Subject: Bench positioner for small pipe and flange welding

Hello,

We supply repair and fabrication shops. Their welders turn pipes, flanges and valves by hand, and the seams show it. We want a benchtop welding positioner with a turntable, a holder for the torch and a control box. We expect to sell 1,000 a year.

It must carry 30 kg with the table level. With the table upright it must carry 15 kg whose centre of mass is up to 100 mm off the table. It should turn both ways at 1 to 12 rpm with 20 N m. One hand sets the tilt anywhere from level to upright with no more than 100 N, and it stays there when released. The torch must keep its aim while the table tilts.

Round work from 15 to 180 mm is changed every few minutes, with gloves on and no loose tools. Flanges up to 280 mm across are clamped straight to the table. We need a clear 20 mm passage through the turning axis for purge gas. The welder's return current, up to 250 A, must reach the turning work. Torch bodies are 22 to 30 mm thick and need 400 mm of height adjustment and 120 mm across.

The supply is 110 V single phase. The welder works by foot switch, or by a timed run that also triggers the welding set. No mains voltage may reach the foot switch. Expect spatter and grinding dust.

Benches have four M10 bolts on 320 x 343 mm. With the table level and the torch holder in mid-travel, it must fit in 550 x 700 mm and 1,100 mm height, cords aside. Two people lift it, so 50 kg at most.

We can pay about 800 US dollars ex works. The maker is a sheet-metal and machining shop. Its lathes take 250 mm across, and there is no budget for press tools or high-pressure casting dies.

Regards,
Purchasing

The designer's answer:

**What the loads ask**

Two cases set the size. Level, the bearings carry 30 kg. Upright, the tilt drive holds 15 kg whose centre lies 100 mm off the table. I put the table's face 95 mm above the tilt axis, so the work gives 15 x 9.81 x 0.195 = 29 N m. The head's own overhang (table, chuck, column and torch holder) adds about 25 N m with the torch holder at mid-height. I design the tilt for 55 N m.

Turning needs 20 N m, which is 15 kg with its centre 136 mm off the spindle. At 12 rpm that is only 25 W, so torque and low speed decide the drive, not power.

**Carrying and tilting the head**

A head on a single side arm would leave the bench open, but about 60 kg of head and work would then hang some 150 mm off one bearing, adding 88 N m of bending. I hang the head between two side frames, 302 mm apart inside, on 25 mm trunnions in bronze bushes. The frames are 4 mm steel, laser-cut and flanged, on 35 mm square tube feet. Castings would be heavier and need patterns. The feet reach 207 mm forward of the tilt axis, so the upright load, at 195 mm, stays over them. Their holes match the bench bolts.

For the tilt I compare a clamped quadrant with a worm. A clamp at 48 mm radius would need 55 / 0.048 / 0.15 = 7.6 kN, and the work drops when it is loosened. A powered tilt means a second motor and drive, which the price does not allow. So a handwheel turns a module 2 worm, 26 mm pitch diameter, against a part wheel cut as from 64 teeth. Ninety degrees takes 16 turns.

The worm's thrust is 55 / 0.064 = 860 N. With friction of 0.15, lifting takes 860 x 0.013 x tan(4.4° + 9°) = 2.7 N m, or 57 N at the 47 mm crank, and the bushes add about 12 N. A plain thrust collar would add another 34 N and break the 100 N limit, so a needle thrust bearing takes the lifting thrust. A bar welded behind the left side plate spreads that thrust, and a dowel fixes each bearing block. Both worm and wheel are C45 with induction-hardened teeth. The wheel is hobbed straight across, because a throat would need a hob made to the worm's diameter. A 12 mm pin between two welded lugs ends the travel 91° one way and 23° the other, for parking. A rolled sheet band, welded to the left side plate, covers the wheel 2 mm off its teeth and leaves a gap for the worm.

**Turning slowly past a clear bore**

A gear motor in line with the spindle is simplest, but it blocks the purge passage. I set it beside the spindle. A standard 80 W DC motor with a 50:1 gearhead costs far less than a special drive, but the gearhead is limited to 8 N m. A second stage of 20 and 58 teeth brings its share of the 20 N m to 6.9 N m before losses, and makes 145:1 in all.

A toothed belt would also do it, but its pretension would load the gearhead's shaft further. The gear pair, module 2, pulls with 20 / 0.058 = 345 N. On a 12 mm face that is about 45 MPa at the pinion's tooth root, which C45, with a yield of about 300 MPa, takes easily.

The spindle is C45 with a 25 mm bore. It runs in two sealed 6007 bearings, 50 mm between centres. The upper one sees about 1.4 kN in the upright case. A 6008 would need a housing about 76 mm across, and the gearhead's wall lies 36.5 mm from the axis; the 70 mm housing clears it by 1.5 mm. A rolled sheet guard with a lid keeps spatter off the gears.

**Holding the work and feeding it current**

The table is 315 mm across, to seat a 280 mm flange, and so too large for the lathe. It is laser-cut from 15 mm plate and milled to 12 mm, with the spindle's seat and the chuck's register bored together. Four slots at 90° take M10 clamping bolts, whose heads sit in recesses underneath and pass over the guard.

For round work I choose a three-jaw scroll chuck turned by two fixed levers; a key would be a loose tool. The body is sand-cast iron, since it has raised ribs and one pattern serves the year. The hardened jaws can be reversed. Their gripping step then lies 44 mm beyond the inner end, so 180 mm work puts that end at 46 mm radius, within the 62 mm that the jaws open to.

The return current could simply pass through the bearings, but that pits them. A sprung 32 x 25 mm copper-graphite brush rubs on the table's underside instead, at 250 / 800 = 0.31 A/mm². It stands on a laminate plate, and two leads run to one lug.

**A torch that tilts with the seam**

With a torch stand on the bench, a seam 195 mm from the tilt axis would move 276 mm over 90° and every tilt would mean aiming again. I bolt the arm to the head. It is a 50 x 37 x 4 mm channel with a 30 mm column, 640 mm long. The carriages run on racks: 497 mm up and down, 159 mm across. The carriages, collar, torch clamp, knobs and handwheel are aluminium from gravity dies, which pay at this volume.

**Control box and leads**

The box hangs by keyholes on three standoffs at the right frame, or stands on the bench. Inside are a chopper drive, a timer, two relays and an isolated 24 V supply, which feeds the pedal. The drive limits the armature to 0.5 A, to protect the gearhead. One relay closes the welder's trigger during a timed run. The motor does not turn with the table, so its cord needs only a free loop for the tilt.

**Putting it together**

The frames, head, guard and arm are welded and coated first. The motor goes into the head from below, and the spindle follows from above as one cartridge with its gear, bearings and locknut. Guard, trunnions and worm wheel come next. The two frames then close on the head over spigoted tie rods, and the worm is dowelled in. Table, chuck, arm and box finish it. The motor's inner screws go in from below and the outer ones have nuts, so once the table, guard, pinion and belly cover are released it comes out without the spindle.

**Check against the brief**

- 30 kg level, 15 kg upright: met by calculation. The spindle sees about 12 of its 300 MPa at its upper bearing, and that bearing 1.4 kN against a static rating of about 10.
- 20 N m: missed for steady use. The gearhead's torque is enough, 6.9 of its 8 N m. However, the mesh puts about 370 N on its shaft, against roughly 200 N in the catalogue. That shortens its bearing life, so the pinion needs a second bearing at its free end, in a bracket on the head. How the bearings share the load is to be worked out, and so is the bracket's place, since the guard leaves only 2.5 mm round the pinion.
- 1 to 12 rpm: the top speed is met by calculation, 1,800 / 50 x 20 / 58 = 12.4 rpm at the motor's rated speed. A pair of 19 and 59 teeth on the same centres would load the gearhead less, but make only 11.6. Top speed and steadiness at 1 rpm are to be tested. Both ways: met, by a toggle that reverses the armature.
- Tilt range: met, 91°. Hand force: 70 to 80 N with the pivots' friction, and about a tenth more with the torch holder at the top of its column; to be tested. Staying put: the worm locks while friction exceeds about 0.08; to be tested under vibration.
- Torch aim: met in geometry, since the arm is part of the head. How far arm and column sag between level and upright is to be worked out.
- Work of 15 to 180 mm without tools: met up to 124 mm; above that the jaws must first be reversed, which takes longer. One hand has to hold the table, since a hard pull on a lever can pass the gearhead's limit. That leaves none for the work on an upright table, so the table needs a lock to the head. The levers stand 31 mm past the table's edge for a gloved hand; to be tried. For the buyer: can work above 124 mm come in batches, with the jaws reversed once for each?
- Flanges: with the chuck off, 280 mm sits fully on the 315 mm table, but the slots end 121 mm from the axis, so the bolts must go through the flange's own holes or its bore. A 6 inch class 150 flange, with 22 mm holes on 241 mm, just takes M10 bolts at the slots' 115 mm. Three slots would meet only one hole of a flange with four or eight, so the table has four, which meet four. To be tested on common sizes.
- Purge passage: met, 25 mm.
- Return current: met, with a brush rated 300 A, but only with the return on its lug. Clamped to the frame, the current goes through the bearings. The slots' ends also pass over one corner of the brush, which briefly makes 250 / 655 = 0.38 A/mm², about its rated 300 / 800. It must sit further out, or its heating be worked out.
- Torch: 19 to 35 mm bodies, 497 and 159 mm of travel; met.
- Supply, foot switch and trigger: met, 110 V in and 24 V at the pedal. The trigger is a dry contact at a socket; the plug and lead to the welding set are not included until the buyer says which connector the sets have.
- Spatter and dust: guard and sealed bearings on the spindle. Grit would stick to the greased worm wheel and be carried into the worm, so the sheet band covers the wheel. It stays open below, where the greased worm lies bare and needs a cover too, and at the sides where the head and the side plate end. To be tested.
- Bench bolts: met, 11 mm holes on 320 x 343 mm.
- Space: about 481 x 585 x 956 mm with the box hung on; met.
- Mass: 41.7 kg by my sum of the pieces, under 50; to be weighed.
- Price: not costed; it must be, against the 800 dollars, before release. Hand tilt, a stock gear motor, folded frames and simple dies serve it.
- Maker's shop: met, with turned pieces up to 200 mm across and no press tools or high-pressure dies; castings are bought in.

Two more weak spots remain. Holding the upright table still is missed: there is no holding brake, only friction and a resistor across the armature, so heavy work far off centre will creep round. That can trap a hand, so the motor must have a spring-set brake of 2 x 20 / 145 = 0.28 N m, at some cost and weight. Which brake fits the motor's rear end is to be worked out, and how it is fed without bringing the armature's circuit near the pedal's 24 V. And the torch clamp's aluminium cap will bend if its nut is pulled hard with a spanner, so it needs a wing nut.

**Not yet fit to hold heavy pipe upright**

The model that follows has neither the pinion's second bearing nor the motor's brake, and no table lock, worm cover or wing nut on the torch clamp. All must be worked out and drawn before its release.

design.py (build123d, millimetres) builds the pieces and their assembly, and ends with product, the parts list, where each made piece names the folder of its shop programs. Part 1 of 4:

FILE: design.py
"""Benchtop tilting welding positioner, 30 kg class, with lever chuck, torch stand and control box."""

from functools import cache
from math import acos, asin, atan, cos, degrees, pi, radians, sin, sqrt, tan

from build123d import *


# ---------------------------------------------------------------- shop sizes
PITCH = {3: 0.5, 4: 0.7, 5: 0.8, 6: 1, 8: 1.25}
CLEAR = {3: 3.4, 4: 4.5, 5: 5.5, 6: 6.6, 8: 9}
BREAK = 0.5  # chamfer on turned edges
DRAFT, BLEND, END_STOCK = 2, 2, 1.6  # die castings; the stock is on drafted ends that are faced
PRESS = 0.07  # bronze bushes in their seats
BUSH_PLAY = 0.15  # of a journal in its bush, before the press fit closes the bore by about 0.07
RUN = 0.05  # play of a pilot or a light journal
END_PLAY = 0.2
WASHER_T = 1.6
PRESSURE_ANGLE = 20

# ---------------------------------------------------------------- pose
TILT = 23
TURN = 33
SCROLL_TURN = -10
WHEEL_TURN = -65

# ---------------------------------------------------------------- base
PIVOT_Z = 295
FOOT_X, FOOT, FOOT_WALL, FOOT_R = 160, 35, 3, 4
FOOT_FRONT, FOOT_L = -166, 373
PAD_L, PAD_T = 50, 5
BENCH_HOLE, BENCH_HOLE_IN = 11, 15
SIDE_X, SIDE_T, SIDE_BEND, SIDE_FLANGE, SIDE_CORNER = 151, 4, 4, 21, 10
SIDE_R = 48  # round the pivot; the side plate's sizes are (y, z) from the pivot
SIDE_FOOT = PAD_T + FOOT - PIVOT_Z
SIDE_REAR = [(42, SIDE_FOOT), (42, -25)]
SIDE_FRONT = [(-62, SIDE_R), (-114, SIDE_FOOT)]
TIE_RODS = [(-83, -223), (27, -223)]
STANDOFFS = [(20, -50), (20, -177), (-79, -177)]
# Turned pieces are lists of steps: (diameter, from, to).
TIE_SEAT, TIE_END, TIE_THREAD = 11, SIDE_X + SIDE_T - 1, 22  # the spigots line up the two side plates
TIE_ROD = [(TIE_SEAT - RUN, -TIE_END, -SIDE_X), (16, -SIDE_X, SIDE_X), (TIE_SEAT - RUN, SIDE_X, TIE_END)]
STANDOFF_L, STANDOFF_THREAD, STANDOFF_FLATS = 38, 14, (13, 26, 12)  # across, from the plate, long
STANDOFF_NECK, STANDOFF_GRIP, STANDOFF_HEAD = 6, 1.6, 3
STANDOFF = [(15, 0, STANDOFF_L), (STANDOFF_NECK, STANDOFF_L, STANDOFF_L + STANDOFF_GRIP), (10, STANDOFF_L + STANDOFF_GRIP, STANDOFF_L + STANDOFF_GRIP + STANDOFF_HEAD)]
PIVOT_DISC, PIVOT_BOSS, PIVOT_SEAT, JOURNAL = 7, 10.5, 30, 25
PIVOT_HOUSING = [(38, -PIVOT_BOSS, 0), (72, 0, PIVOT_DISC)]
PIVOT_HOUSING_BORE = [(PIVOT_SEAT, -PIVOT_BOSS, PIVOT_DISC)]
PIVOT_COLLAR = PIVOT_BOSS + 2
PIVOT_BUSH = [(36, -PIVOT_COLLAR, -PIVOT_BOSS), (PIVOT_SEAT + PRESS, -PIVOT_BOSS, PIVOT_DISC - 1)]
PIVOT_BUSH_BORE = [(JOURNAL, -PIVOT_COLLAR, PIVOT_DISC - 1)]
PIVOT_SCREW_R = 26
CAP_D, CAP_T = 64, 3
FLOAT = 1  # end play of the right trunnion; the left one locates the head

# ---------------------------------------------------------------- tilt drive
UPRIGHT = -91  # a degree to spare for the welded stop
WORM_MODULE, WORM_PITCH_D, SECTOR_TEETH, WORM_BACKLASH = 2, 26, 64, 0.25
WORM_LEAD = pi * WORM_MODULE
LEAD_ANGLE = degrees(atan(WORM_MODULE / WORM_PITCH_D))  # 4.4 degrees: it locks itself
WORM_X, WORM_SLOPE = -124, 15
WORM_CENTRES = (WORM_PITCH_D + WORM_MODULE * SECTOR_TEETH) / 2
WORM_D, WORM_ROOT = WORM_PITCH_D + 2 * WORM_MODULE, WORM_PITCH_D - 2.5 * WORM_MODULE
WORM_FROM, WORM_TO, WORM_RELIEF, WORM_COLLAR = -23, 18, 10, 3
WORM_JOURNAL, WORM_SEAT, BLOCK_T, BUSH_FLANGE = 20, 26, 22, 3
REAR_THRUST, FRONT_THRUST = WORM_FROM - WORM_RELIEF - WORM_COLLAR, WORM_TO + WORM_RELIEF + WORM_COLLAR
THRUST_D, THRUST_T, THRUST_RACE = 35, 4, 1  # needle thrust bearing AXK 2035 between two washers AS 2035: it takes the lifting thrust
WHEEL_AT, WHEEL_BORE, HUB_L, HUB_D = 94, 12, 22, 28
WORM = [
    (WORM_JOURNAL - BUSH_PLAY, REAR_THRUST - BUSH_FLANGE - BLOCK_T, REAR_THRUST),
    (WORM_SEAT, REAR_THRUST, WORM_FROM - WORM_RELIEF),
    (WORM_ROOT - 0.6, WORM_FROM - WORM_RELIEF, WORM_FROM),
    (WORM_D, WORM_FROM, WORM_TO),
    (WORM_ROOT - 0.6, WORM_TO, WORM_TO + WORM_RELIEF),
    (WORM_D, WORM_TO + WORM_RELIEF, FRONT_THRUST),
    (WORM_JOURNAL - 0.02, FRONT_THRUST, FRONT_THRUST + THRUST_T - BREAK),
    (WORM_JOURNAL - BUSH_PLAY, FRONT_THRUST + THRUST_T - BREAK, WHEEL_AT),
    (WHEEL_BORE - 0.03, WHEEL_AT, WHEEL_AT + HUB_L - 0.5),
]
WORM_GROOVE = WORM_LEAD / 2 + WORM_BACKLASH - 2.5 * WORM_MODULE * tan(radians(PRESSURE_ANGLE))  # width at the root
WORM_THREAD = 11
WHEEL_KEY = (4, 4, 16, 2.5, 1.8)  # DIN 6885: wide, high, long, depth in the shaft, depth in the hub
BLOCK_H, BLOCK_CHAMFER, BLOCK_SCREW_Y, BLOCK_THREAD = 32, 6, 9, 10
BLOCK_FOOT = -SIDE_X - WORM_X
BLOCKS = [REAR_THRUST - BUSH_FLANGE - BLOCK_T - END_PLAY / 2, FRONT_THRUST + THRUST_T + BUSH_FLANGE + END_PLAY / 2]
BLOCK_DOWEL, BLOCK_DOWEL_SEAT, BLOCK_DOWEL_L, BLOCK_DOWEL_HOLE = 5, 4.98, 20, 10  # one in each block sets the mesh and the end play
BACKING_W, BACKING_T, BACKING_END = 40, 8, 7  # spreads the worm's thrust over the side plate
WORM_BUSH = [(WORM_D, -BUSH_FLANGE, 0), (WORM_SEAT + PRESS, 0, BLOCK_T)]
WORM_BUSH_BORE = [(WORM_JOURNAL, -BUSH_FLANGE, BLOCK_T)]
WHEEL_D, RIM_W, RIM_T, RIM_Z, SPOKE_Z = 125, 12, 15, 26, 15
SPOKE_ROOT, SPOKE_TIP = (18, 8), (13, 7)
CRANK_R, CRANK_BOSS, CRANK_Z, CRANK_THREAD = 47, 15, 36, 12.5
CRANK_PARTING = RIM_Z - 1
HANDLE_PIN, HANDLE_SHOULDER, HANDLE_STUB = 8, 50, (6, -11, -2.5)  # ISO 7379
HANDLE_L, HANDLE_BORE = HANDLE_SHOULDER - 2 * END_PLAY, HANDLE_PIN + 0.2
HANDLE = [(11, 0), (11, 5), (16, 35), (15, HANDLE_L)]  # diameter, place
SECTOR_T, SECTOR_HUB, SECTOR_SPAN = 22, 68, 31  # the span in teeth; they are hobbed across, with no throat
SECTOR_STEP, SECTOR_HUB_T = -2, 6  # above the step only a thin hub goes round the trunnion
SECTOR_R = WORM_MODULE * (SECTOR_TEETH + 2) / 2
SECTOR_GUARD_R, SECTOR_GUARD_W, SECTOR_GUARD_GAP = 69.5, 42, 36  # the gap, in degrees to each side, leaves room for the worm
STOP_D, STOP_SEAT, STOP_L, STOP_R, STOP_LEAD = 12, 11.98, 36, 46, 10  # the pin in the sector, and its angle off the middle
STOP_LUG, STOP_LUG_T, STOP_CRADLE = (3, 19, 20), 8, 0.25  # from, to and width, from the pin's axis

# ---------------------------------------------------------------- head, from the crossing of the two axes
HEAD_LEFT, HEAD_RIGHT, HEAD_W, HEAD_TOP, HEAD_SKIRT, HEAD_T = -107, 132, 130, 33, -18, 4
HEAD_IN = HEAD_TOP - HEAD_T
END_T, END_BOTTOM, PILOT = 8, -34, 20
FACE_ROWS, FACE_SCREW_X, ARM_SCREW_X = (18, -6), 61, 38
BELLY_T, BELLY_BOTTOM, BELLY_TOP, BELLY_IN, BELLY_HOLE, MOTOR_GAP = 2, -43, 8, 10, 30, 84
CLINCH_HOLE = {3: 4.2, 4: 5.4, 5: 6.4, 8: 10.5}
TRUNNION_FLANGE, TRUNNION_NECK, TRUNNION_THREAD, DOWEL, DOWEL_SEAT = 6, 32, 16, 6, 5.98
SPINDLE_D, BEARING_D, BEARING_W, BEARING_SPAN = 35, 62, 14, 50  # 6007
HOUSING_TOP, HOUSING_D, HOUSING_SCREW_R = HEAD_TOP + 6, 70, 41
UPPER_BEARING = HOUSING_TOP - BEARING_W
LOWER_BEARING = UPPER_BEARING - BEARING_SPAN
HOUSING = [(HOUSING_D, LOWER_BEARING, HEAD_TOP), (96, HEAD_TOP, HOUSING_TOP)]
BEARING_SEAT = BEARING_D - 0.02  # N7
HOUSING_BORE = [(BEARING_SEAT, LOWER_BEARING, LOWER_BEARING + BEARING_W), (56, LOWER_BEARING + BEARING_W, UPPER_BEARING), (BEARING_SEAT, UPPER_BEARING, HOUSING_TOP)]
SPACER = [(42, LOWER_BEARING + BEARING_W, UPPER_BEARING)]
SPACER_BORE = [(SPINDLE_D + 0.2, LOWER_BEARING + BEARING_W, UPPER_BEARING)]
TABLE_D, TABLE_T, TABLE_TOP, THROUGH_HOLE = 315, 12, 95, 25
TABLE_UNDER = TABLE_TOP - TABLE_T
TABLE_RINGS, RING_DEPTH = (260, 178), 0.3
TABLE_SLOT, TABLE_SLOT_R, TABLE_SLOT_ANGLE = 12, (72, 115), -30
TEE_W, TEE_DEPTH, TEE_OVERRUN = 17, 7, 1  # under each slot, for the head of an M10 bolt to ISO 4017
REGISTER_H, REGISTER_WALL = 3, 3.5  # centres the chuck by its bore
SPIGOT, SPIGOT_H, TABLE_SCREW_R, TABLE_SINK = 36, TABLE_T - REGISTER_H, 30, (11, 6.5)  # under the chuck
GEAR_SEAT, FLANGE_UNDER, LOCKNUT_PITCH, LOCKNUT_H = 44, TABLE_UNDER - 8, 1.5, 9
SPINDLE_END = LOWER_BEARING - LOCKNUT_H - 2
SPINDLE = [
    (SPINDLE_D, SPINDLE_END, LOWER_BEARING - 2),
    (SPINDLE_D - 2.4, LOWER_BEARING - 2, LOWER_BEARING + 1),
    (SPINDLE_D + 0.01, LOWER_BEARING + 1, HOUSING_TOP),
    (GEAR_SEAT - 0.08, HOUSING_TOP, FLANGE_UNDER),
    (76, FLANGE_UNDER, TABLE_UNDER),
    (SPIGOT - RUN, TABLE_UNDER, TABLE_UNDER + SPIGOT_H - 0.5),
]
SPINDLE_BORE = [(THROUGH_HOLE, SPINDLE_END, SPINDLE[-1][2])]
MODULE, GEAR_TEETH, PINION_TEETH, BACKLASH, GEARHEAD_RATIO = 2, 58, 20, 0.15, 50  # 145 : 1 in all
GEAR_CENTRES, GEARHEAD_OFFSET = MODULE * (GEAR_TEETH + PINION_TEETH) / 2, 15  # a 4GN gearhead's shaft stands off the motor's axis
MOTOR_X, MESH_ANGLE = sqrt(GEAR_CENTRES**2 - GEARHEAD_OFFSET**2), -degrees(asin(GEARHEAD_OFFSET / GEAR_CENTRES))
GEAR_FROM, GEAR_TO = 41, 53  # close to the gearhead's bearing, inside the guard
GEAR = [(MODULE * (GEAR_TEETH + 2), GEAR_FROM, GEAR_TO), (64, GEAR_TO, FLANGE_UNDER)]
GEAR_BORE = [(GEAR_SEAT, GEAR_FROM, FLANGE_UNDER)]
GEAR_KEY, GEAR_KEY_Z, GEAR_SET_Z = (12, 8, 25, 5, 3.3), 59, 68
MOTOR_SHAFT = 10
PINION = [(MODULE * (PINION_TEETH + 2), GEAR_FROM - 1, GEAR_TO + 1), (24, GEAR_TO + 1, 64)]
PINION_BORE = [(MOTOR_SHAFT, PINION[0][1], PINION[1][2])]
PINION_KEY, PINION_KEY_Z, PINION_SET_Z = (4, 4, 20, 2.5, 1.8), 50, 58.5  # the key that the 4GN gearhead is sold with
MOTOR_D, GEARHEAD_BOSS, GEARHEAD_SCREW_R = 80, 34, 47  # frame size 4GN
GEARHEAD_UNDER, MOTOR_FLANGE, MOTOR_UNDER, MOTOR_END = HEAD_IN - 42, HEAD_IN - 50, -125, -155
GLAND_ANGLE, GLAND_Z, GLAND_L = 50, -141, 18
GUARD_R, GUARD_NOSE_R, GUARD_T, GUARD_H = 65, 26, 1.5, 43.5
GUARD_LID_HOLE = 82  # passes the spindle's flange; the lid shuts out what comes through the table's slots
TAB_W, TAB_T, TAB_END, TAB_SCREW_R = 22, 3, 11, 77

# ---------------------------------------------------------------- earth contact
INSULATOR_X, INSULATOR_Z, INSULATOR_T = (52, 126), (8, 76), 8
INSULATOR_SCREWS = [FACE_SCREW_X, 115]
BRUSH_X, BRUSH_Y, BRUSH_W, BRUSH_T, BRUSH_UNDER = 88, -95.5, 32, 25, 23
HOLDER_Z, HOLDER_SCREW_X, HOLDER_SCREW_Z, STIRRUP_Z = (29, 70), 10, 52, -5
SPRING_D, SPRING_WIRE, SPRING_COILS = 16, 1.2, 10  # 58 long when free: 24 N on a new brush, 15 N after 12 mm of wear
SPRING_L = BRUSH_UNDER - STIRRUP_Z

# ---------------------------------------------------------------- chuck, from the table's face
CHUCK_D, CHUCK_BORE, CHUCK_HUB, CHUCK_RECESS, CHUCK_SCREW_R = 200, 79, 119, 181, 49.5
SCROLL_PLAY = 0.2  # on the hub; the levers are welded on after it is bored
RETAINER_D, RETAINER_T, RETAINER_THREAD = 134, 4, 10
TABLE_BORE = [(SPIGOT, 0, SPIGOT_H), (CHUCK_BORE, SPIGOT_H, TABLE_T)]
RETAINER = [(CHUCK_BORE - RUN, BREAK - REGISTER_H, 0), (RETAINER_D, 0, RETAINER_T), (CHUCK_BORE - RUN, RETAINER_T, RETAINER_T + REGISTER_H)]
RETAINER_BORE = [(CHUCK_BORE - 2 * REGISTER_WALL, RETAINER[0][1], RETAINER[-1][2])]
CHUCK_RIM, CHUCK_ROOF, CHUCK_FACE, CHUCK_TOP = 15, 21.5, 32, 38
RIB_TOP, RIB_BASE, CHUCK_SINK, CHUCK_SEAT = 50, 58, 14, 21
GUIDE_W, GUIDE_FLOOR, TONGUE_GAP, TONGUE_Z = 19.1, 18, 13.4, (27.6, 35.4)
OILER_R, OILER_D = 74, 8
SCROLL_D, SCROLL_PITCH, SCROLL_START, SCROLL_TURNS, RIDGE_W, RIDGE_TOP = 180, 8, 64, 3, 3.5, CHUCK_ROOF - 0.2
LEVER_W, LEVER_T, LEVER_Z, LEVER_REACH = 24, 8, 6, 189
JAW_W, JAW_L, JAW_HEAD, JAW_STEP, JAW_TOP, JAW_FLAT = 19, 77, 33, 47, 69, 6
JAW_NOSE = (JAW_W - JAW_FLAT) / 2 / tan(radians(60))
JAW_GROOVE, JAW_GROOVE_Z = 3, (TONGUE_Z[0] - 0.05, TONGUE_Z[1] + 0.05)
JAW_HOLES, JAW_THREAD = (45, 66), 9
TOOTH_MID, TOOTH_END, TOOTH_Z = 4.2, 2.2, GUIDE_FLOOR + 0.3  # lens-shaped, so that a jaw can be reversed
JAWS = ("First jaw", "Second jaw", "Third jaw")
JAW_AT, JAW_SHUT, JAW_OPEN = 12, JAW_FLAT / 2 / tan(radians(60)), 62  # radius of the jaws' tips

# ---------------------------------------------------------------- torch arm and stand
ARM_PLATE_W, ARM_PLATE_T = 100, 5
ARM_W, ARM_H, ARM_T, ARM_TOP, ARM_END = 50, 37, 4, 18, -316
ARM_ROOT = -HEAD_W / 2 - ARM_PLATE_T
COLUMN_Y, COLUMN_D, COLUMN_WALL, COLUMN_L = -285, 30, 4, 640
SOCKET, SOCKET_BORE = [(40, 0, 48)], [(COLUMN_D + 0.3, 0, 48)]
SOCKET_SCREWS = (29, 11)  # the lower hole is spare
FEED_MODULE, FEED_TEETH, FEED_SHIFT, FEED_BACKLASH, RACK_LINE = 1, 14, 0.2, 0.1, 14
RACK_PITCH = pi * FEED_MODULE
FEED_Y = RACK_LINE + FEED_MODULE * (FEED_TEETH / 2 + FEED_SHIFT)
COLUMN_FIRST_GAP, COLUMN_GAPS = 130, 160
COLUMN_WAY, COLUMN_WAY_DEPTH, COLUMN_WAY_Z = 4, 2, (110, 616)  # keyway that keeps the carriage from swinging
DOG_X, DOG_TIP, DOG_D, DOG_H, DOG_SCREW_L = 17, COLUMN_D / 2 - COLUMN_WAY_DEPTH + 0.3, COLUMN_WAY - 0.1, 1.75, 8  # ISO 4028 M6
LIFT_AT = COLUMN_FIRST_GAP + 74 * RACK_PITCH
SLIT, EAR_Z, EAR_Y, WING_Y, FEED_BOSS, FEED_BOSS_Z, FEED_POCKET, FEED_SHAFT = 8, 12, 30, 23.5, 24, 24, 17, 8
COLUMN_SLEEVE, SLIDE_SLEEVE, SLEEVE_PLAY = (40, 52), (35, 64), 0.15  # across, long
COLUMN_WINGS, SLIDE_WINGS = (-19,), (-25, 25)
WING_SPACER, COLLAR_SPACER = (5.3, 10, 5), (5.3, 10, 10)  # lift the wings clear of the sleeves
LUG_D, LUG_NECK, COLUMN_LUG_Y, COLUMN_LUG_X, SLIDE_LUG_Y, SLIDE_LUG_Z = 30, 18, -39, (3, 18), -35, (-3, 10)
SWIVEL_HOLE, WAVE_WASHER = 8.2, (8.4, 16, 0.5)
SWIVEL_RELIEF, SWIVEL_WASHER = (22, 0.5), (8.4, LUG_D, 1)  # the swivel grips at its rim, on friction lining
FEED_PINION = [(FEED_MODULE * (FEED_TEETH + 2 + 2 * FEED_SHIFT), -3.5, SLIT / 2 - 0.1), (FEED_SHAFT - RUN, SLIT / 2 - 0.1, 46)]
FEED_FLAT, FEED_FLAT_FROM = 3.2, 29  # from the axis and from the rack's middle
KNOB_D, KNOB_T, KNOB_STEM, KNOB_STEM_L, KNOB_HOLE, KNOB_SET_Z, KNOB_FLUTE = 46, 13, 20, 25, 24, 10, 18
BAR_D, BAR_L, BAR_SPIGOT, BAR_SPIGOT_L, BAR_PIN_IN = 25, 205, 14, 16, 8
SLIDE_BAR = [(BAR_D, 0, BAR_L), (BAR_SPIGOT - 0.03, BAR_L, BAR_L + BAR_SPIGOT_L)]
RACK_W, RACK_FLOOR, RACK_L, RACK_FIRST_GAP, RACK_GAPS, RACK_SCREWS, RACK_THREAD = 7, 9, 196, 12, 55, (5, 191), 6
RACK_TOP = RACK_LINE + FEED_MODULE
SLIDE_AT = RACK_FIRST_GAP + 34 * RACK_PITCH
FEED_RATE = RACK_PITCH * FEED_TEETH / 360
LIFT_RANGE, SLIDE_RANGE, SWIVEL_RANGE = (-231, 266), (SLIDE_AT + SLIDE_SLEEVE[1] / 2 - BAR_L, 105), (-86, 53)
COLLAR_D, COLLAR_L, COLLAR_BOSS, COLLAR_BOSS_L, STUB_D = 40, 36, 28, 34, 28
COLLAR_EAR_ANGLE, COLLAR_EAR, COLLAR_EAR_R, COLLAR_WING_R, COLLAR_SLIT, COLLAR_SEAT = 45, 16, 34, 27, 2, 7.5
VEE_T, VEE_L, VEE_W, VEE_DEPTH, VEE_MOUTH, VEE_GAP, VEE_CAP_END, VEE_CAP_BACK = 19, 80, 34, 10, 40, 1, 16, 25  # for torches of 19 to 35
STUB_NECK, STUB_SHOULDER, STUB_HOLE = 31, -60, 18
STUB_END = STUB_SHOULDER - COLLAR_L
VEE_HINGE, VEE_EYE, VEE_PIN, VEE_TONGUE, VEE_FORK, VEE_SLOT, VEE_SLOT_Y = (-9, 33), (7, -33), 5, 12, 13, 9, 25

# ---------------------------------------------------------------- control box: u toward the panel, v up, w away from the side plate
BOX_D, BOX_H, BOX_W, BOX_T, BOX_FRONT, BOX_UNDER = 230, 195, 95, 1.2, 52, 70
BOX_TOP_LIP, BOX_LIP, BOX_RELIEF, HOOD_TOP, HOOD_BOTTOM = 22, 18, 1.5, 18, 2
BOX_REAR_LIP, BOX_BOTTOM_LIP = (135, 190), (-205, -8)  # the rear lip is short to clear the punch
KEYHOLE, KEYHOLE_SLOT, KEYHOLE_DROP = 11, STANDOFF_NECK + 0.4, 11
WALL_SPARES = [(-77, 146), (-77, 85)]  # the drive's base closes them
LID_TOP_SCREWS, LID_SIDE_SCREWS = [(-27, 14), (-208, 14)], [(-20, 10), (-190, 10), (10 - BOX_D, 178)]
PANEL_MID, PANEL_STEP, PANEL_ROWS, POT_V, TIMER_V = BOX_W / 2, 23.5, (167, 123), 87, 41
PILOT_AT, RESET_AT, POWER_AT = [(PANEL_MID + k * PANEL_STEP, PANEL_ROWS[0]) for k in (1, 0, -1)]
MODE_AT, LOCK_AT, WAY_AT = [(PANEL_MID + k * PANEL_STEP, PANEL_ROWS[1]) for k in (1, 0, -1)]
PANEL_HOLE, POT_HOLE, POT_TAB, TIMER_HOLE, GX_HOLE = 12.2, 8.3, 11.5, 45, 16.2
REAR_W, FUSE_V, WELD_V, MOTOR_V, PEDAL_V, INLET_V = 42, 168, 134, 102, 70, 30
INLET_HOLE, INLET_SCREW = (27.5, 20), 20  # IEC 60320 C14
EARTH_STUD, COVER_STUD = (-102, 12), (-102, 66)
RAIL_U, RAIL_V, RAIL_L, RAIL_SCREWS, RELAYS, SUPPLY_V = -150, 45, 66, (24, 64), (25, 48.5), 69.5
DRIVE_AT, DRIVE_L, DRIVE_H, DRIVE_WALL, DRIVE_T = (-122, 122), 120, 85, 44, 2
DRIVE_SCREWS, DRIVE_POST = [(-48, 22), (48, -22)], 8
DRIVE_LID_H, DRIVE_LID_T, DRIVE_LID_LEG, DRIVE_LID_SCREW = 60, 0.8, 20, (-12, 34)
BOARD_L, BOARD_H, BOARD_T, BOARD_HOLES = 104, 78, 1.6, (92, 66)
TERMINAL_Y, TERMINAL_MOUTH = 31, (4, 4)  # the wires' entry lies so far beyond the pins and above the board
TERMINALS = {"mains": (-35, 7.5, 2), "motor": (-19, 7.5, 3), "run": (16.5, 5, 2), "speed": (28, 5, 3)}  # x of the first pole, pitch, poles

# ---------------------------------------------------------------- bought parts
SOCKET_HEAD = {4: (7, 3), 5: (8.5, 4), 6: (10, 5), 8: (13, 6)}  # across, key
PAN_HEAD = {3: (5.6, 2.4), 4: (8, 3.1)}
BUTTON_HEAD = {3: 5.7, 6: 10.5}
WASHER, SMALL_WASHER = (8.4, 16, WASHER_T), (5.3, 10, 1)  # bore, across, thick
NUT = {3: (5.5, 2.4), 4: (7, 3.2), 5: (8, 4.7), 8: (13, 6.8), 12: (15, 2.5), 16: (19, 2.5)}  # across flats, high; M12 and M16 are panel nuts
CLINCH = {3: (6.3, 1.5, 0.9), 4: (7.9, 2, 0.9), 5: (8.7, 2, 0.9), 8: (12.7, 5.5, 1.4)}  # body across and high, shank
TOGGLE_WASHER = (12.2, 18, 0.5)
WHEEL_WASHER, TOOTHED_WASHER, TAG_T, STUD_FLANGE = (4.3, 16, 1.2), (4.3, 8, 0.5), 0.8, 1
BEARING_LAND, MOTOR_BORE, MOTOR_CAP_Z, SHAFT_END = 43.5, 53, -139, HEAD_IN + 32
LAST_WHEEL = (18, GEARHEAD_UNDER + 8, GEARHEAD_UNDER + 16)
HOLDER_WALL, STIRRUP_T, BRUSH_TRAVEL, LEAD_AT = 3, 3, 12, (12.5, 4.5)
HOLDER_BACK = -HEAD_W / 2 - INSULATOR_T - BRUSH_Y
LUG_END, HANDLE_LEAN, SWING_BOLT = 36, 10, 70
TOGGLE_CASE, TOGGLE_TAB, TOGGLE_THROW = (19, 29, 20), (5.25, 9.5, 8), 13
TAB_BLADE, RECEPTACLE = (6.3, 0.8), (8.6, 3.6, 15)  # DIN 46244
BUTTON_BACK, BUTTON_TAB, BEZEL = 18, (3, 5), (16, 5)
POT_LUG, POT_REACH, SPEED_KNOB_Z, SPEED_KNOB_SET = 7.5, 22, 6, 13
TIMER_BEZEL, TIMER_FRONT, TIMER_BACK, TIMER_PINS = 48, 8, 90, (10, 14)
TIMER_DISPLAY, TIMER_WHEELS, TIMER_RECESS = (11, (36, 14)), (-9, (36, 17)), 3  # height of the middle, and size
GX_PINS, GX_BACK, GX_FRONT, GX_PLUG, GX_KEY = 3.8, 12, 11.5, 39, 1.6
MOTOR_POLES, PEDAL_POLES, WELD_POLES = 3, 2, 4  # no plug fits another's socket
INLET_TABS, INLET_BACK, CONNECTOR_L, FUSE_BACK = [(-7, -2), (7, -2), (0, 2)], 24, 52, 30  # IEC 60320 C14, seen from outside: line, neutral, earth
RAIL_H, RAIL_T, SOCKET_TOP, SOCKET_SCREW = 7.5, 1, 30, (31, 23, 6)
SUPPLY_L, SUPPLY_W, SUPPLY_STEP, SUPPLY_NOSE, SUPPLY_TOP, SUPPLY_SCREW = 90, 17.5, 35, 45, 58.5, (38, 4)
PEDAL_W, PEDAL_L, PEDAL_H, PEDAL_HINGE, PEDAL_CORD_Z = 66, 100, 32, 22, 10
PLUG_L, WIRE_D, EARTH_WIRE_D, CORD_D, LOOM_W = 46, 1.5, 2.2, 6.5, 86

# ---------------------------------------------------------------- frames
HEAD = Pos(0, 0, PIVOT_Z) * Rot(TILT, 0, 0)
TABLE = HEAD * Rot(0, 0, TURN)
CHUCK = TABLE * Pos(0, 0, TABLE_TOP)
SCROLL = CHUCK * Rot(0, 0, SCROLL_TURN)
MOTOR = HEAD * Pos(MOTOR_X, 0, 0)
SHAFT = MOTOR * Pos(0, -GEARHEAD_OFFSET, 0)
OUTPUT = SHAFT * Rot(0, 0, MESH_ANGLE + 180 / PINION_TEETH - (TURN - MESH_ANGLE) * GEAR_TEETH / PINION_TEETH)  # half a tooth on, as the pinion's teeth are even in number
GUARD = HEAD * Pos(0, 0, HEAD_TOP) * Rot(0, 0, MESH_ANGLE)
WORM_LINE = Pos(WORM_X, 0, PIVOT_Z) * Rot(90 - WORM_SLOPE, 0, 0) * Pos(0, -WORM_CENTRES, 0)
CRANK = WORM_LINE * Rot(0, 0, WHEEL_TURN)
WHEEL = CRANK * Pos(0, 0, WHEEL_AT)
GRIP = WHEEL * Pos(CRANK_R, 0, CRANK_Z)
BRUSH = HEAD * Pos(BRUSH_X, BRUSH_Y, 0)
LUG = HEAD * Pos(BRUSH_X + 6, BRUSH_Y, -124) * Rot(0, -90, 0) * Rot(-90, 0, 0)
COLUMN = HEAD * Pos(0, COLUMN_Y, ARM_TOP)
X, Y, Z = Vector(1, 0, 0), Vector(0, 1, 0), Vector(0, 0, 1)


def facing(at, way, x_dir=None):
    """The place at a point whose z axis points that way."""
    return Plane(at, x_dir=x_dir, z_dir=way).location


def polar(r, angle):
    return r * cos(radians(angle)), r * sin(radians(angle))


def ring(r, count, start=0):
    return [polar(r, start + k * 360 / count) for k in range(count)]


def side(hand):
    """On the inner face of the right (1) or left (-1) side plate, at the pivot, z outward."""
    return facing((hand * SIDE_X, 0, PIVOT_Z), hand * X, hand * Y)


def head_end(hand):
    return HEAD * facing((HEAD_RIGHT if hand > 0 else HEAD_LEFT, 0, 0), hand * X, hand * Y)


def head_face(hand, x, z, out=0):
    """On the operator's (1) or the torch arm's (-1) face of the head."""
    return facing((x, hand * (HEAD_W / 2 + out), z), hand * Y, X)


def on_panel(w, v):
    return BOX * facing((0, v, w), X, -Z)


def on_rear(v):
    return BOX * facing((-BOX_D, v, REAR_W), -X, Z)


LIFT = COLUMN * facing((0, 0, LIFT_AT), -Y, -Z)
SWIVEL = COLUMN * Pos(COLUMN_LUG_Y, 0, LIFT_AT - COLUMN_LUG_X[0] + SWIVEL_WASHER[2])
SLIDE = SWIVEL * facing((SLIDE_LUG_Y, 0, -SLIDE_LUG_Z[0]), Z, Y)
BAR = SLIDE * facing((-SLIDE_AT, 0, 0), X, Y)
COLLAR = BAR * facing((0, 0, BAR_L + COLLAR_BOSS_L), X, Z)
VEE = COLLAR * facing((0, 0, COLLAR_L / 2 - STUB_SHOULDER), X, Z)
FEEDS = [at * Pos(0, FEED_Y, 0) * Rot(0, 0, 90) for at in (LIFT, SLIDE)]
BOX = Pos(-335, -85, 0) * Rot(0, 0, 15) * facing((0, 0, 0), -X, -Y)  # on the bench; its keyholes fit the standoffs
DRIVE = BOX * Pos(*DRIVE_AT, BOX_T)
PEDAL = Pos(265, 230, 0) * Rot(0, 0, 20)
HEX_KEY = Pos(215, 120, 0) * Rot(0, 0, 20)
MAINS_PLUG = facing((250, -110, 13), Y, Z)
HANDS = (1, -1)
FLIP = Rot(180, 0, 0)
UP = (Align.CENTER, Align.CENTER, Align.MIN)
DOWN = (Align.CENTER, Align.CENTER, Align.MAX)
PIVOT_SCREWS = ring(PIVOT_SCREW_R, 4, 45)
HOUSING_SCREWS = ring(HOUSING_SCREW_R, 4, 45)
GEARHEAD_SCREWS = ring(GEARHEAD_SCREW_R, 4, 45)
OUTER_SCREWS, INNER_SCREWS = GEARHEAD_SCREWS[::3], GEARHEAD_SCREWS[1:3]  # the inner two lie under the table's gear, and go in from below
NOSE_SCREW, GUARD_SCREW = Vector(OUTER_SCREWS[1]) + GEARHEAD_OFFSET * Y, polar(-TAB_SCREW_R, MESH_ANGLE)  # from the pinion, and from the spindle
TABLE_SCREWS = ring(TABLE_SCREW_R, 4, 45)
CHUCK_SCREWS = ring(CHUCK_SCREW_R, 3, 60)
RETAINER_SCREWS = ring(CHUCK_SCREW_R, 3)
OILER_AT = polar(OILER_R, -60)
DOWEL_AT = (0, -PIVOT_SCREW_R)
STOP_AT = polar(STOP_R, STOP_LEAD - 90)
STOP_LUGS = [side(-1) * Rot(0, 0, STOP_LEAD - 90 - tilt) * Pos(STOP_R, 0) * Rot(0, 0, turn) * FLIP for tilt, turn in ((TILT, -90), (UPRIGHT, 90))]
BACKING = WORM_LINE * facing((BLOCK_FOOT - SIDE_T, 0, 0), -X, Z)
BACKING_PINS = [(z + BLOCK_T / 2, 0) for z in BLOCKS]
BACKING_HOLES = [(x, k * BLOCK_SCREW_Y) for x, _ in BACKING_PINS for k in HANDS]
BLOCK_PINS, BLOCK_SCREWS = [[tuple((Pos(0, 0, -PIVOT_Z) * BACKING * Pos(at)).position)[1:] for at in places] for places in (BACKING_PINS, BACKING_HOLES)]
KEYHOLES = [(y - BOX_FRONT, z + PIVOT_Z - BOX_UNDER - (KEYHOLE_SLOT - STANDOFF_NECK) / 2) for y, z in STANDOFFS]
BOARD_SCREWS = [(i * BOARD_HOLES[0] / 2, j * BOARD_HOLES[1] / 2) for i in HANDS for j in HANDS]
# Holes in the head's skirts: face, x, z.
SKIRT_CLEAR = [(hand, k * x, FACE_ROWS[1]) for hand, x in ((1, FACE_SCREW_X), (-1, ARM_SCREW_X)) for k in HANDS]
SKIRT_NUTS = [*[(hand, x, FACE_ROWS[0]) for hand, x, _ in SKIRT_CLEAR], *[(-1, x, FACE_ROWS[0]) for x in INSULATOR_SCREWS]]
SKIRT_SPARE = [(-1, -FACE_SCREW_X, FACE_ROWS[0]), *[(-1, k * FACE_SCREW_X, FACE_ROWS[1]) for k in HANDS]]


# ---------------------------------------------------------------- features that many pieces share
def contour(steps, inside=False, edge=BREAK):
    """(radius, z) along the steps of a shaft or a bore, with every outer edge chamfered."""
    points, out = [], -1 if inside else 1
    for k, (d, start, end) in enumerate(steps):
        proud = [not 0 <= j < len(steps) or out * (d - steps[j][0]) > 2 * edge for j in (k - 1, k + 1)]
        points += [(d / 2 - out * edge, start), (d / 2, start + edge)] if proud[0] and edge else [(d / 2, start)]
        points += [(d / 2, end - edge), (d / 2 - out * edge, end)] if proud[1] and edge else [(d / 2, end)]
    return points


def half_section(steps, bore=None, edge=BREAK):
    """The sketch that a turned piece is revolved from."""
    inner = contour(bore, True, edge) if bore else [(0, steps[0][1]), (0, steps[-1][2])]
    with BuildSketch(Plane.XZ) as section:
        Polygon(*contour(steps, False, edge), *reversed(inner), align=None)
    return section.sketch


def drill_depth(d, thread):
    """How deep the full diameter of the core hole goes under a blind thread."""
    return thread + 3 * PITCH[d]


def tapped(d, thread):
    """A blind tapped hole down from z = 0, with its core hole."""
    core, deep = (d - PITCH[d]) / 2, drill_depth(d, thread)
    with BuildPart() as hole:
        with BuildSketch(Plane.XZ):
            Polygon((0, 0), (0, -deep - 0.6 * core), (core, -deep), (core, -thread), (d / 2, -thread), (d / 2, 0), align=None)
        revolve(axis=Axis.Z)
    return hole.part


def keyseat(key, shaft_d, z):
    """The seat of a parallel key on the +x side of a shaft."""
    wide, high, long, deep, _ = key
    with BuildPart() as seat:
        with BuildSketch(Plane.YZ.offset(shaft_d / 2 - deep)):
            with Locations((0, z)):
                SlotOverall(long, wide, rotation=90)
        extrude(amount=high)
    return seat.part


def keyway(key, bore_d):
    with BuildPart() as way:
        Box(bore_d / 2 + key[4], key[0], 300, align=(Align.MIN, Align.CENTER, Align.CENTER))
    return way.part


def flange(a, b, t, r, leg, corners=(0, 0)):
    """A flange bent up from the edge a to b of a sheet that lies left of it; leg is its height outside."""
    a, b = Vector(*a), Vector(*b)
    along = (b - a).normalized()
    with BuildPart() as bent:
        with BuildSketch(Plane(a, x_dir=along.cross(Z), z_dir=-along)):
            with BuildLine():
                RadiusArc((0, 0), (r + t, r + t), -(r + t))
                Polyline((r + t, r + t), (r + t, leg), (r, leg), (r, r + t))
                RadiusArc((r, r + t), (0, t), r)
                Line((0, t), (0, 0))
            make_face()
        extrude(amount=(b - a).length, dir=along)
        for end, radius in zip((0, -1), corners):
            if radius:
                fillet(bent.edges().group_by(Axis.Z)[-1].sort_by(Axis(a, along))[end], radius)
    return bent.part


def channel(plane, width, depth, t, r):
    """Section of a sheet bent to a U: its back lies on the plane's x axis, its legs point along y."""
    with BuildSketch(plane) as section:
        with Locations((0, depth)):
            RectangleRounded(width, 2 * depth, r + t)
            RectangleRounded(width - 2 * t, 2 * (depth - t), r, mode=Mode.SUBTRACT)
            Rectangle(width, depth, align=(Align.CENTER, Align.MIN), mode=Mode.SUBTRACT)
    return section.sketch


def tooth_gaps(module, teeth, z, backlash, shift=0, turn=0, which=None):
    """The gaps of an involute wheel at height z; a tooth stands at the angle turn."""
    pitch_r, alpha = module * teeth / 2, radians(PRESSURE_ANGLE)
    base, root, tip = pitch_r * cos(alpha), pitch_r + (shift - 1.25) * module, pitch_r + (shift + 1.2) * module
    thick = module * (pi / 2 + 2 * shift * tan(alpha)) - backlash

    def flank(r, hand):
        roll = acos(min(base / r, 1))
        return polar(r, hand * degrees(pi / teeth - thick / 2 / pitch_r - tan(alpha) + alpha + tan(roll) - roll))

    low = max(base, root)
    with BuildSketch() as gap:
        with BuildLine():
            for hand in HANDS:
                ThreePointArc(*[flank(r, hand) for r in (low, (low + tip) / 2, tip)])
                if low > root:
                    Line(flank(root, hand), flank(low, hand))
            for r in (root, tip):
                Line(flank(r, 1), flank(r, -1))
        make_face()
    return [Pos(0, 0, z) * Rot(0, 0, turn + (k + 0.5) * 360 / teeth) * gap.face() for k in which or range(teeth)]


def rack_gaps(first, count):
    """The gaps of a rack along z whose teeth point to +x."""
    slope, half = tan(radians(PRESSURE_ANGLE)), (RACK_PITCH / 2 + FEED_BACKLASH) / 2
    deep, high = 1.25 * FEED_MODULE, 1.2 * FEED_MODULE
    with BuildSketch(Plane.XZ) as gaps:
        with Locations(*[(RACK_LINE, first + k * RACK_PITCH) for k in range(count)]):
            Polygon((-deep, deep * slope - half), (high, -half - high * slope), (high, half + high * slope), (-deep, half - deep * slope), align=None)
    return gaps.sketch


def lying(d, start, end):
    """A cast round along x in the parting plane, with draft on its ends."""
    with BuildPart() as round_:
        with BuildSketch():
            with Locations(((start + end) / 2, 0)):
                Rectangle(end - start, 2 * d)
        extrude(amount=d, both=True, taper=DRAFT)
        Cylinder(d / 2, 400, rotation=(0, 90, 0), mode=Mode.INTERSECT)
    return round_.part


def turned(steps, bore=None, edge=BREAK):
    with BuildPart() as piece:
        revolve(half_section(steps, bore, edge), Axis.Z)
    return piece.part


# ---------------------------------------------------------------- base
def make_foot():
    with BuildPart() as foot:
        with BuildSketch(Plane.XZ):
            RectangleRounded(FOOT, FOOT, FOOT_R)
            RectangleRounded(FOOT - 2 * FOOT_WALL, FOOT - 2 * FOOT_WALL, FOOT_R - FOOT_WALL, mode=Mode.SUBTRACT)
        extrude(amount=FOOT_L / 2, both=True)
        with BuildSketch(Plane.YZ):
            Trapezoid(FOOT_L + 2, FOOT + 2, 45)
        extrude(amount=FOOT, both=True, mode=Mode.INTERSECT)
        with GridLocations(0, FOOT_L - 2 * BENCH_HOLE_IN, 1, 2):
            Hole(BENCH_HOLE / 2)
    return foot.part


def make_foot_pad():
    with BuildPart() as pad:
        with BuildSketch():
            with Locations((0, BENCH_HOLE_IN - PAD_L / 2)):
                RectangleRounded(FOOT, PAD_L, 1.5)
            Circle(BENCH_HOLE / 2, mode=Mode.SUBTRACT)
        extrude(amount=PAD_T)
    return pad.part


def side_web(hand):
    """The flat middle of a side plate, with the holes that the laser cuts."""
    corners = [*SIDE_REAR, (0, SIDE_REAR[1][1]), (0, SIDE_R), *SIDE_FRONT]
    with BuildSketch() as web:
        Polygon(*[(hand * y, z) for y, z in corners[::hand]], align=None)
        Circle(SIDE_R)
        Circle(PIVOT_HOUSING[0][0] / 2 + 0.1, mode=Mode.SUBTRACT)
        with Locations(*PIVOT_SCREWS):
            Circle(CLEAR[6] / 2, mode=Mode.SUBTRACT)
    return web.sketch


def side_holes(hand):
    """Diameter and place of the holes that are drilled, and of those that are reamed."""
    drilled = [(CLEAR[6], at) for at in (STANDOFFS if hand > 0 else BLOCK_SCREWS)]
    reamed = [(TIE_SEAT, at) for at in TIE_RODS] + [(BLOCK_DOWEL_SEAT, at) for at in BLOCK_PINS if hand < 0]
    return [[(d, (hand * y, z)) for d, (y, z) in holes] for holes in (drilled, reamed)]


def side_flanges(hand):
    """Edge and rounded corners of the two flanges."""
    return [(*[(hand * y, z) for y, z in edge[::hand]], corners[::hand]) for edge, corners in ((SIDE_REAR, (0, SIDE_CORNER)), (SIDE_FRONT, (SIDE_CORNER, 0)))]


def side_plate(hand):
    with BuildPart() as plate:
        extrude(side_web(hand), SIDE_T, dir=Z)
        for a, b, corners in side_flanges(hand):
            add(flange(a, b, SIDE_T, SIDE_BEND, SIDE_FLANGE, corners))
        for d, at in sum(side_holes(hand), []):
            with Locations(at):
                Hole(d / 2)
    return plate.part


def make_right_side_plate():
    return side_plate(1)


def make_left_side_plate():
    return side_plate(-1)


def make_tie_rod():
    with BuildPart() as rod:
        revolve(half_section(TIE_ROD), Axis.Z)
        with Locations(Pos(0, 0, TIE_END), Pos(0, 0, -TIE_END) * FLIP):
            add(tapped(8, TIE_THREAD), mode=Mode.SUBTRACT)
    return rod.part


def make_standoff():
    across, at, long = STANDOFF_FLATS
    with BuildPart() as standoff:
        revolve(half_section(STANDOFF), Axis.Z)
        with Locations(FLIP):
            add(tapped(6, STANDOFF_THREAD), mode=Mode.SUBTRACT)
        with Locations(*[(0, k * (across / 2 + 2), at) for k in HANDS]):
            Box(20, 4, long, align=UP, mode=Mode.SUBTRACT)  # spanner flats
    return standoff.part


def make_pivot_housing():
    with BuildPart() as housing:
        revolve(half_section(PIVOT_HOUSING, PIVOT_HOUSING_BORE), Axis.Z)
        with Locations(*PIVOT_SCREWS):
            Hole(6 / 2)
    return housing.part


def make_pivot_bush():
    return turned(PIVOT_BUSH, PIVOT_BUSH_BORE)


def make_pivot_cap():
    with BuildPart() as cap:
        with BuildSketch():
            Circle(CAP_D / 2)
            Circle(CLEAR[8] / 2, mode=Mode.SUBTRACT)
        extrude(amount=CAP_T)
    return cap.part


def make_stop_lug():
    """Ends the tilt: the sector's pin comes to rest in its cradle, at the origin."""
    start, end, wide = STOP_LUG
    with BuildPart() as lug:
        with BuildSketch():
            with Locations(((start + end) / 2, 0)):
                RectangleRounded(end - start, wide, 2)
            with Locations((-STOP_CRADLE, 0)):
                Circle(STOP_D / 2 + STOP_CRADLE, mode=Mode.SUBTRACT)
        extrude(amount=STOP_LUG_T)
    return lug.part


# ---------------------------------------------------------------- tilt drive
def worm_phase():
    """Where the worm's groove crosses its +x side, so that it takes the sector's nearest tooth."""
    tooth = -(TILT + WORM_SLOPE) / 360 * SECTOR_TEETH * WORM_LEAD
    return (tooth - (90 - WHEEL_TURN) / 360 * WORM_LEAD) % WORM_LEAD


def make_worm():
    start = worm_phase() + WORM_LEAD * ((WORM_FROM - worm_phase()) // WORM_LEAD)
    deep = (WORM_D - WORM_ROOT) / 2 + 0.3
    mouth = WORM_GROOVE / 2 + deep * tan(radians(PRESSURE_ANGLE))
    with BuildPart() as groove:
        with BuildLine() as path:
            Helix(WORM_LEAD, WORM_LEAD, WORM_PITCH_D / 2)
        with BuildSketch(Plane.XZ):
            with Locations((WORM_ROOT / 2, 0)):
                Polygon((0, -WORM_GROOVE / 2), (deep, -mouth), (deep, mouth), (0, WORM_GROOVE / 2), align=None)
        sweep(path=path.line, is_frenet=True)
    with BuildPart() as worm:
        revolve(half_section(WORM), Axis.Z)
        for k in range(-1, int((WORM_TO - start) / WORM_LEAD) + 1):
            if start + (k + 1) * WORM_LEAD + mouth > WORM_FROM:
                add(Pos(0, 0, start + k * WORM_LEAD) * groove.part, mode=Mode.SUBTRACT)
        add(keyseat(WHEEL_KEY, WHEEL_BORE, WHEEL_AT + HUB_L / 2), mode=Mode.SUBTRACT)
        with Locations((0, 0, WORM[-1][2])):
            add(tapped(4, WORM_THREAD), mode=Mode.SUBTRACT)
    return worm.part


def block_outline():
    with BuildSketch() as outline:
        with Locations((BLOCK_FOOT, 0)):
            Rectangle(BLOCK_H / 2 - BLOCK_FOOT, BLOCK_H, align=(Align.MIN, Align.CENTER))
        chamfer(outline.vertices().group_by(Axis.X)[-1], BLOCK_CHAMFER)
    return outline.sketch


def make_worm_block():
    with BuildPart() as block:
        extrude(block_outline(), BLOCK_T)
        Hole(WORM_SEAT / 2)
        with Locations(*[facing((BLOCK_FOOT, k * BLOCK_SCREW_Y, BLOCK_T / 2), -X) for k in HANDS]):
            add(tapped(6, BLOCK_THREAD), mode=Mode.SUBTRACT)
        with Locations(facing((BLOCK_FOOT, 0, BLOCK_T / 2), -X)):
            Hole(BLOCK_DOWEL / 2, BLOCK_DOWEL_HOLE)
    return block.part


def backing_outline():
    start, end = BACKING_PINS[0][0] - BACKING_END, BACKING_PINS[1][0] + BACKING_END
    with BuildSketch() as outline:
        with Locations(((start + end) / 2, 0)):
            RectangleRounded(end - start, BACKING_W, BACKING_END)
    return outline.sketch

def make_block_backing():
    with BuildPart() as bar:
        extrude(backing_outline(), BACKING_T)
        with Locations(*BACKING_HOLES):
            Hole(CLEAR[6] / 2)
        with Locations(*BACKING_PINS):
            Hole(BLOCK_DOWEL_SEAT / 2)
    return bar.part


def make_worm_bush():
    return turned(WORM_BUSH, WORM_BUSH_BORE)


def handwheel_casting(stock=0):
    rim_r = (WHEEL_D - RIM_W) / 2
    with BuildPart() as spoke:
        for r, z, size in ((HUB_D / 2 - 4, SPOKE_Z, SPOKE_ROOT), (rim_r - 2, RIM_Z, SPOKE_TIP)):
            with BuildSketch(Plane.YZ.offset(r)):
                with Locations((0, z)):
                    SlotOverall(*size)
        loft()
    with BuildPart() as wheel:
        with BuildSketch(Plane.XZ):
            with Locations((rim_r, RIM_Z)):
                Ellipse(RIM_W / 2, RIM_T / 2)
        revolve(axis=Axis.Z)
        for plane, reach in ((Plane.XY.offset(SPOKE_Z), (HUB_L + stock - SPOKE_Z, -SPOKE_Z - stock)), (Plane((CRANK_R, 0, CRANK_PARTING)), (CRANK_Z + stock - CRANK_PARTING, -RIM_T / 2))):
            for amount in reach:
                with BuildSketch(plane):
                    Circle(CRANK_BOSS / 2 + 0.5 if plane.origin.X else HUB_D / 2)
                extrude(amount=amount, taper=DRAFT)
        with PolarLocations(0, 3):
            add(spoke.part)
        fillet(wheel.edges(Select.NEW).filter_by(lambda edge: (edge @ 0.5).X < HUB_D), 1.5 * BLEND)
    return wheel.part


def make_handwheel():
    with BuildPart() as wheel:
        add(handwheel_casting())
        Hole(WHEEL_BORE / 2)
        add(keyway(WHEEL_KEY, WHEEL_BORE), mode=Mode.SUBTRACT)
        with Locations((CRANK_R, 0, CRANK_Z)):
            add(tapped(HANDLE_STUB[0], CRANK_THREAD), mode=Mode.SUBTRACT)
    return wheel.part


def make_handle():
    outside = [(d / 2, z) for d, z in HANDLE]
    with BuildPart() as handle:
        with BuildSketch(Plane.XZ):
            with BuildLine():
                ThreePointArc(*outside[1:])
                Polyline(outside[-1], (HANDLE_BORE / 2, HANDLE_L), (HANDLE_BORE / 2, 0), *outside[:2])
            make_face()
        revolve(axis=Axis.Z)
    return handle.part


def sector_outline():
    half = SECTOR_SPAN * 180 / SECTOR_TEETH
    touch = half - 90 + degrees(acos(SECTOR_HUB / 2 / SECTOR_R))
    tips, hub = [polar(SECTOR_R, -90 + k * half) for k in HANDS], [polar(SECTOR_HUB / 2, a) for a in (touch, 180 - touch)]
    with BuildSketch() as outline:
        with BuildLine():
            ThreePointArc(tips[1], (0, -SECTOR_R), tips[0])
            Line(tips[0], hub[0])
            ThreePointArc(hub[0], (0, SECTOR_HUB / 2), hub[1])
            Line(hub[1], tips[1])
        make_face()
    return outline.sketch


def make_worm_sector():
    twist = degrees(SECTOR_T * tan(radians(LEAD_ANGLE)) / (WORM_MODULE * SECTOR_TEETH / 2))
    which = range(-(SECTOR_SPAN + 1) // 2, (SECTOR_SPAN + 1) // 2)
    ends = [tooth_gaps(WORM_MODULE, SECTOR_TEETH, z, 0, turn=-90 + k * twist / 2, which=which) for z, k in ((0, -1), (SECTOR_T, 1))]
    with BuildPart() as sector:
        extrude(sector_outline(), SECTOR_T, dir=Z)
        add([Solid.make_loft([a.outer_wire(), b.outer_wire()], ruled=True) for a, b in zip(*ends)], mode=Mode.SUBTRACT)
        with Locations((0, SECTOR_STEP, SECTOR_HUB_T)):
            Box(2 * SECTOR_R, SECTOR_HUB, SECTOR_T, align=(Align.CENTER, Align.MIN, Align.MIN), mode=Mode.SUBTRACT)
        Hole(TRUNNION_NECK / 2)
        with Locations(*PIVOT_SCREWS):
            Hole(CLEAR[6] / 2)
        with Locations(DOWEL_AT):
            Hole(DOWEL / 2)
        with Locations(STOP_AT):
            Hole(STOP_SEAT / 2)
    return sector.part


def make_sector_guard():
    """A rolled band round the sector, open toward the worm on its +x side."""
    with BuildPart() as guard:
        with BuildSketch():
            Circle(SECTOR_GUARD_R)
            Circle(SECTOR_GUARD_R - GUARD_T, mode=Mode.SUBTRACT)
            Polygon((0, 0), *[polar(2 * SECTOR_GUARD_R, k * SECTOR_GUARD_GAP) for k in (-1, 1)], align=None, mode=Mode.SUBTRACT)
        extrude(amount=SECTOR_GUARD_W)
    return guard.part


# ---------------------------------------------------------------- head
def head_top_holes():
    """Diameter and place of the holes that the laser cuts in the head's top."""
    return [(HOUSING_D + 0.2, (0, 0)), (GEARHEAD_BOSS + 0.2, (MOTOR_X, -GEARHEAD_OFFSET)), *[(CLEAR[5], (MOTOR_X + x, y)) for x, y in OUTER_SCREWS]]


def head_jig_holes():
    """And of those that are drilled there."""
    return [*[(CLEAR[6], at) for at in HOUSING_SCREWS], (CLINCH_HOLE[5], GUARD_SCREW), *[(CLINCH_HOLE[5], (MOTOR_X + x, y)) for x, y in INNER_SCREWS]]


def make_head_channel():
    with BuildPart() as head:
        extrude(channel(Plane((HEAD_LEFT, 0, HEAD_TOP), -Y, X), HEAD_W, HEAD_TOP - HEAD_SKIRT, HEAD_T, HEAD_T), HEAD_RIGHT - HEAD_LEFT, dir=X)
        for d, at in head_top_holes() + head_jig_holes():
            with Locations(at):
                Hole(d / 2)
        for d, holes in ((8, SKIRT_SPARE), (CLINCH_HOLE[8], SKIRT_NUTS), (CLEAR[8], SKIRT_CLEAR)):
            with Locations(*[head_face(*hole) for hole in holes]):
                Hole(d / 2, HEAD_T + 1)
    return head.part


def end_plate_outline():
    with BuildSketch() as outline:
        with Locations((0, (HEAD_IN + END_BOTTOM) / 2)):
            RectangleRounded(HEAD_W - 2 * HEAD_T, HEAD_IN - END_BOTTOM, HEAD_T)
    return outline.sketch


def make_end_plate():
    with BuildPart() as plate:
        extrude(end_plate_outline(), END_T)
        Hole(PILOT / 2)
        with Locations(*PIVOT_SCREWS):
            Hole(6 / 2)
        with Locations(DOWEL_AT):
            Hole(DOWEL_SEAT / 2)
    return plate.part


def belly_openings():
    with BuildSketch() as openings:
        Circle(BELLY_HOLE / 2)
        with Locations((MOTOR_X + MOTOR_GAP / 2, 0)):
            SlotCenterToCenter(MOTOR_GAP, MOTOR_GAP)
    return openings.sketch


BELLY_X = (HEAD_LEFT + BELLY_IN, HEAD_RIGHT - BELLY_IN)


def make_belly_cover():
    with BuildPart() as cover:
        extrude(channel(Plane((BELLY_X[0], 0, BELLY_BOTTOM), Y, X), HEAD_W - 2 * HEAD_T, BELLY_TOP - BELLY_BOTTOM, BELLY_T, BELLY_T), BELLY_X[1] - BELLY_X[0], dir=X)
        extrude(belly_openings(), BELLY_BOTTOM, dir=Z, mode=Mode.SUBTRACT)
        with Locations(*[head_face(*hole, -HEAD_T) for hole in SKIRT_CLEAR]):
            Hole(CLINCH_HOLE[8] / 2, BELLY_T + 1)
    return cover.part


def trunnion_steps(hand):
    housing = SIDE_X + SIDE_T - abs(HEAD_RIGHT if hand > 0 else HEAD_LEFT)
    play = FLOAT if hand > 0 else END_PLAY
    shoulder = housing - PIVOT_COLLAR - play
    return [(PILOT - RUN, -5, 0), (SECTOR_HUB, 0, TRUNNION_FLANGE), (TRUNNION_NECK - RUN, TRUNNION_FLANGE, shoulder), (JOURNAL - BUSH_PLAY, shoulder, housing + PIVOT_DISC + play)]


def trunnion(hand):
    steps = trunnion_steps(hand)
    with BuildPart() as pin:
        revolve(half_section(steps), Axis.Z)
        with Locations(*PIVOT_SCREWS):
            Hole(CLEAR[6] / 2)
        if hand < 0:
            with Locations(DOWEL_AT):
                Hole(DOWEL / 2)
        with Locations((0, 0, steps[-1][2])):
            add(tapped(8, TRUNNION_THREAD), mode=Mode.SUBTRACT)
    return pin.part


def make_right_trunnion():
    return trunnion(1)


def make_left_trunnion():
    return trunnion(-1)


def make_bearing_housing():
    with BuildPart() as housing:
        revolve(half_section(HOUSING, HOUSING_BORE), Axis.Z)
        with Locations(*HOUSING_SCREWS):
            Hole(6 / 2)
    return housing.part


def make_bearing_spacer():
    return turned(SPACER, SPACER_BORE)


def make_spindle():
    with BuildPart() as spindle:
        revolve(half_section(SPINDLE, SPINDLE_BORE), Axis.Z)
        add(keyseat(GEAR_KEY, GEAR_SEAT, GEAR_KEY_Z), mode=Mode.SUBTRACT)
        with Locations(*TABLE_SCREWS):
            Hole(6 / 2)
    return spindle.part


def spur_wheel(steps, bore, teeth, key, set_screw, set_z):
    _, start, end = max(steps)
    with BuildPart() as wheel:
        revolve(half_section(steps, bore), Axis.Z)
        extrude(tooth_gaps(MODULE, teeth, start, BACKLASH), end - start, dir=Z, mode=Mode.SUBTRACT)
        add(keyway(key, bore[0][0]), mode=Mode.SUBTRACT)
        with Locations(facing((0, 0, set_z), Y)):
            Cylinder(set_screw / 2, min(steps)[0] / 2 + 1, align=UP, mode=Mode.SUBTRACT)
    return wheel.part


def make_table_gear():
    return spur_wheel(GEAR, GEAR_BORE, GEAR_TEETH, GEAR_KEY, 6, GEAR_SET_Z)


def make_motor_pinion():
    return spur_wheel(PINION, PINION_BORE, PINION_TEETH, PINION_KEY, 5, PINION_SET_Z)


GUARD_WRAP = degrees(acos((GUARD_R - GUARD_NOSE_R) / GEAR_CENTRES))  # where the straights leave the arcs


def guard_outline(inset=0):
    big, nose = GUARD_R - inset, GUARD_NOSE_R - inset
    with BuildSketch() as outline:
        with BuildLine():
            back = ThreePointArc(polar(big, GUARD_WRAP), (-big, 0), polar(big, -GUARD_WRAP))
            front = ThreePointArc(*[Vector(GEAR_CENTRES, 0) + polar(nose, a) for a in (-GUARD_WRAP, 0, GUARD_WRAP)])
            Line(back @ 1, front @ 0)
            Line(front @ 1, back @ 0)
        make_face()
    return outline.sketch


def make_gear_guard():
    with BuildPart() as guard:
        extrude(guard_outline(), GUARD_H, dir=Z)
        extrude(guard_outline(GUARD_T), GUARD_H, dir=Z, mode=Mode.SUBTRACT)
    return guard.part


def make_guard_lid():
    with BuildPart() as lid:
        extrude(guard_outline(), GUARD_T, dir=Z)
        Hole(GUARD_LID_HOLE / 2)
    return lid.part
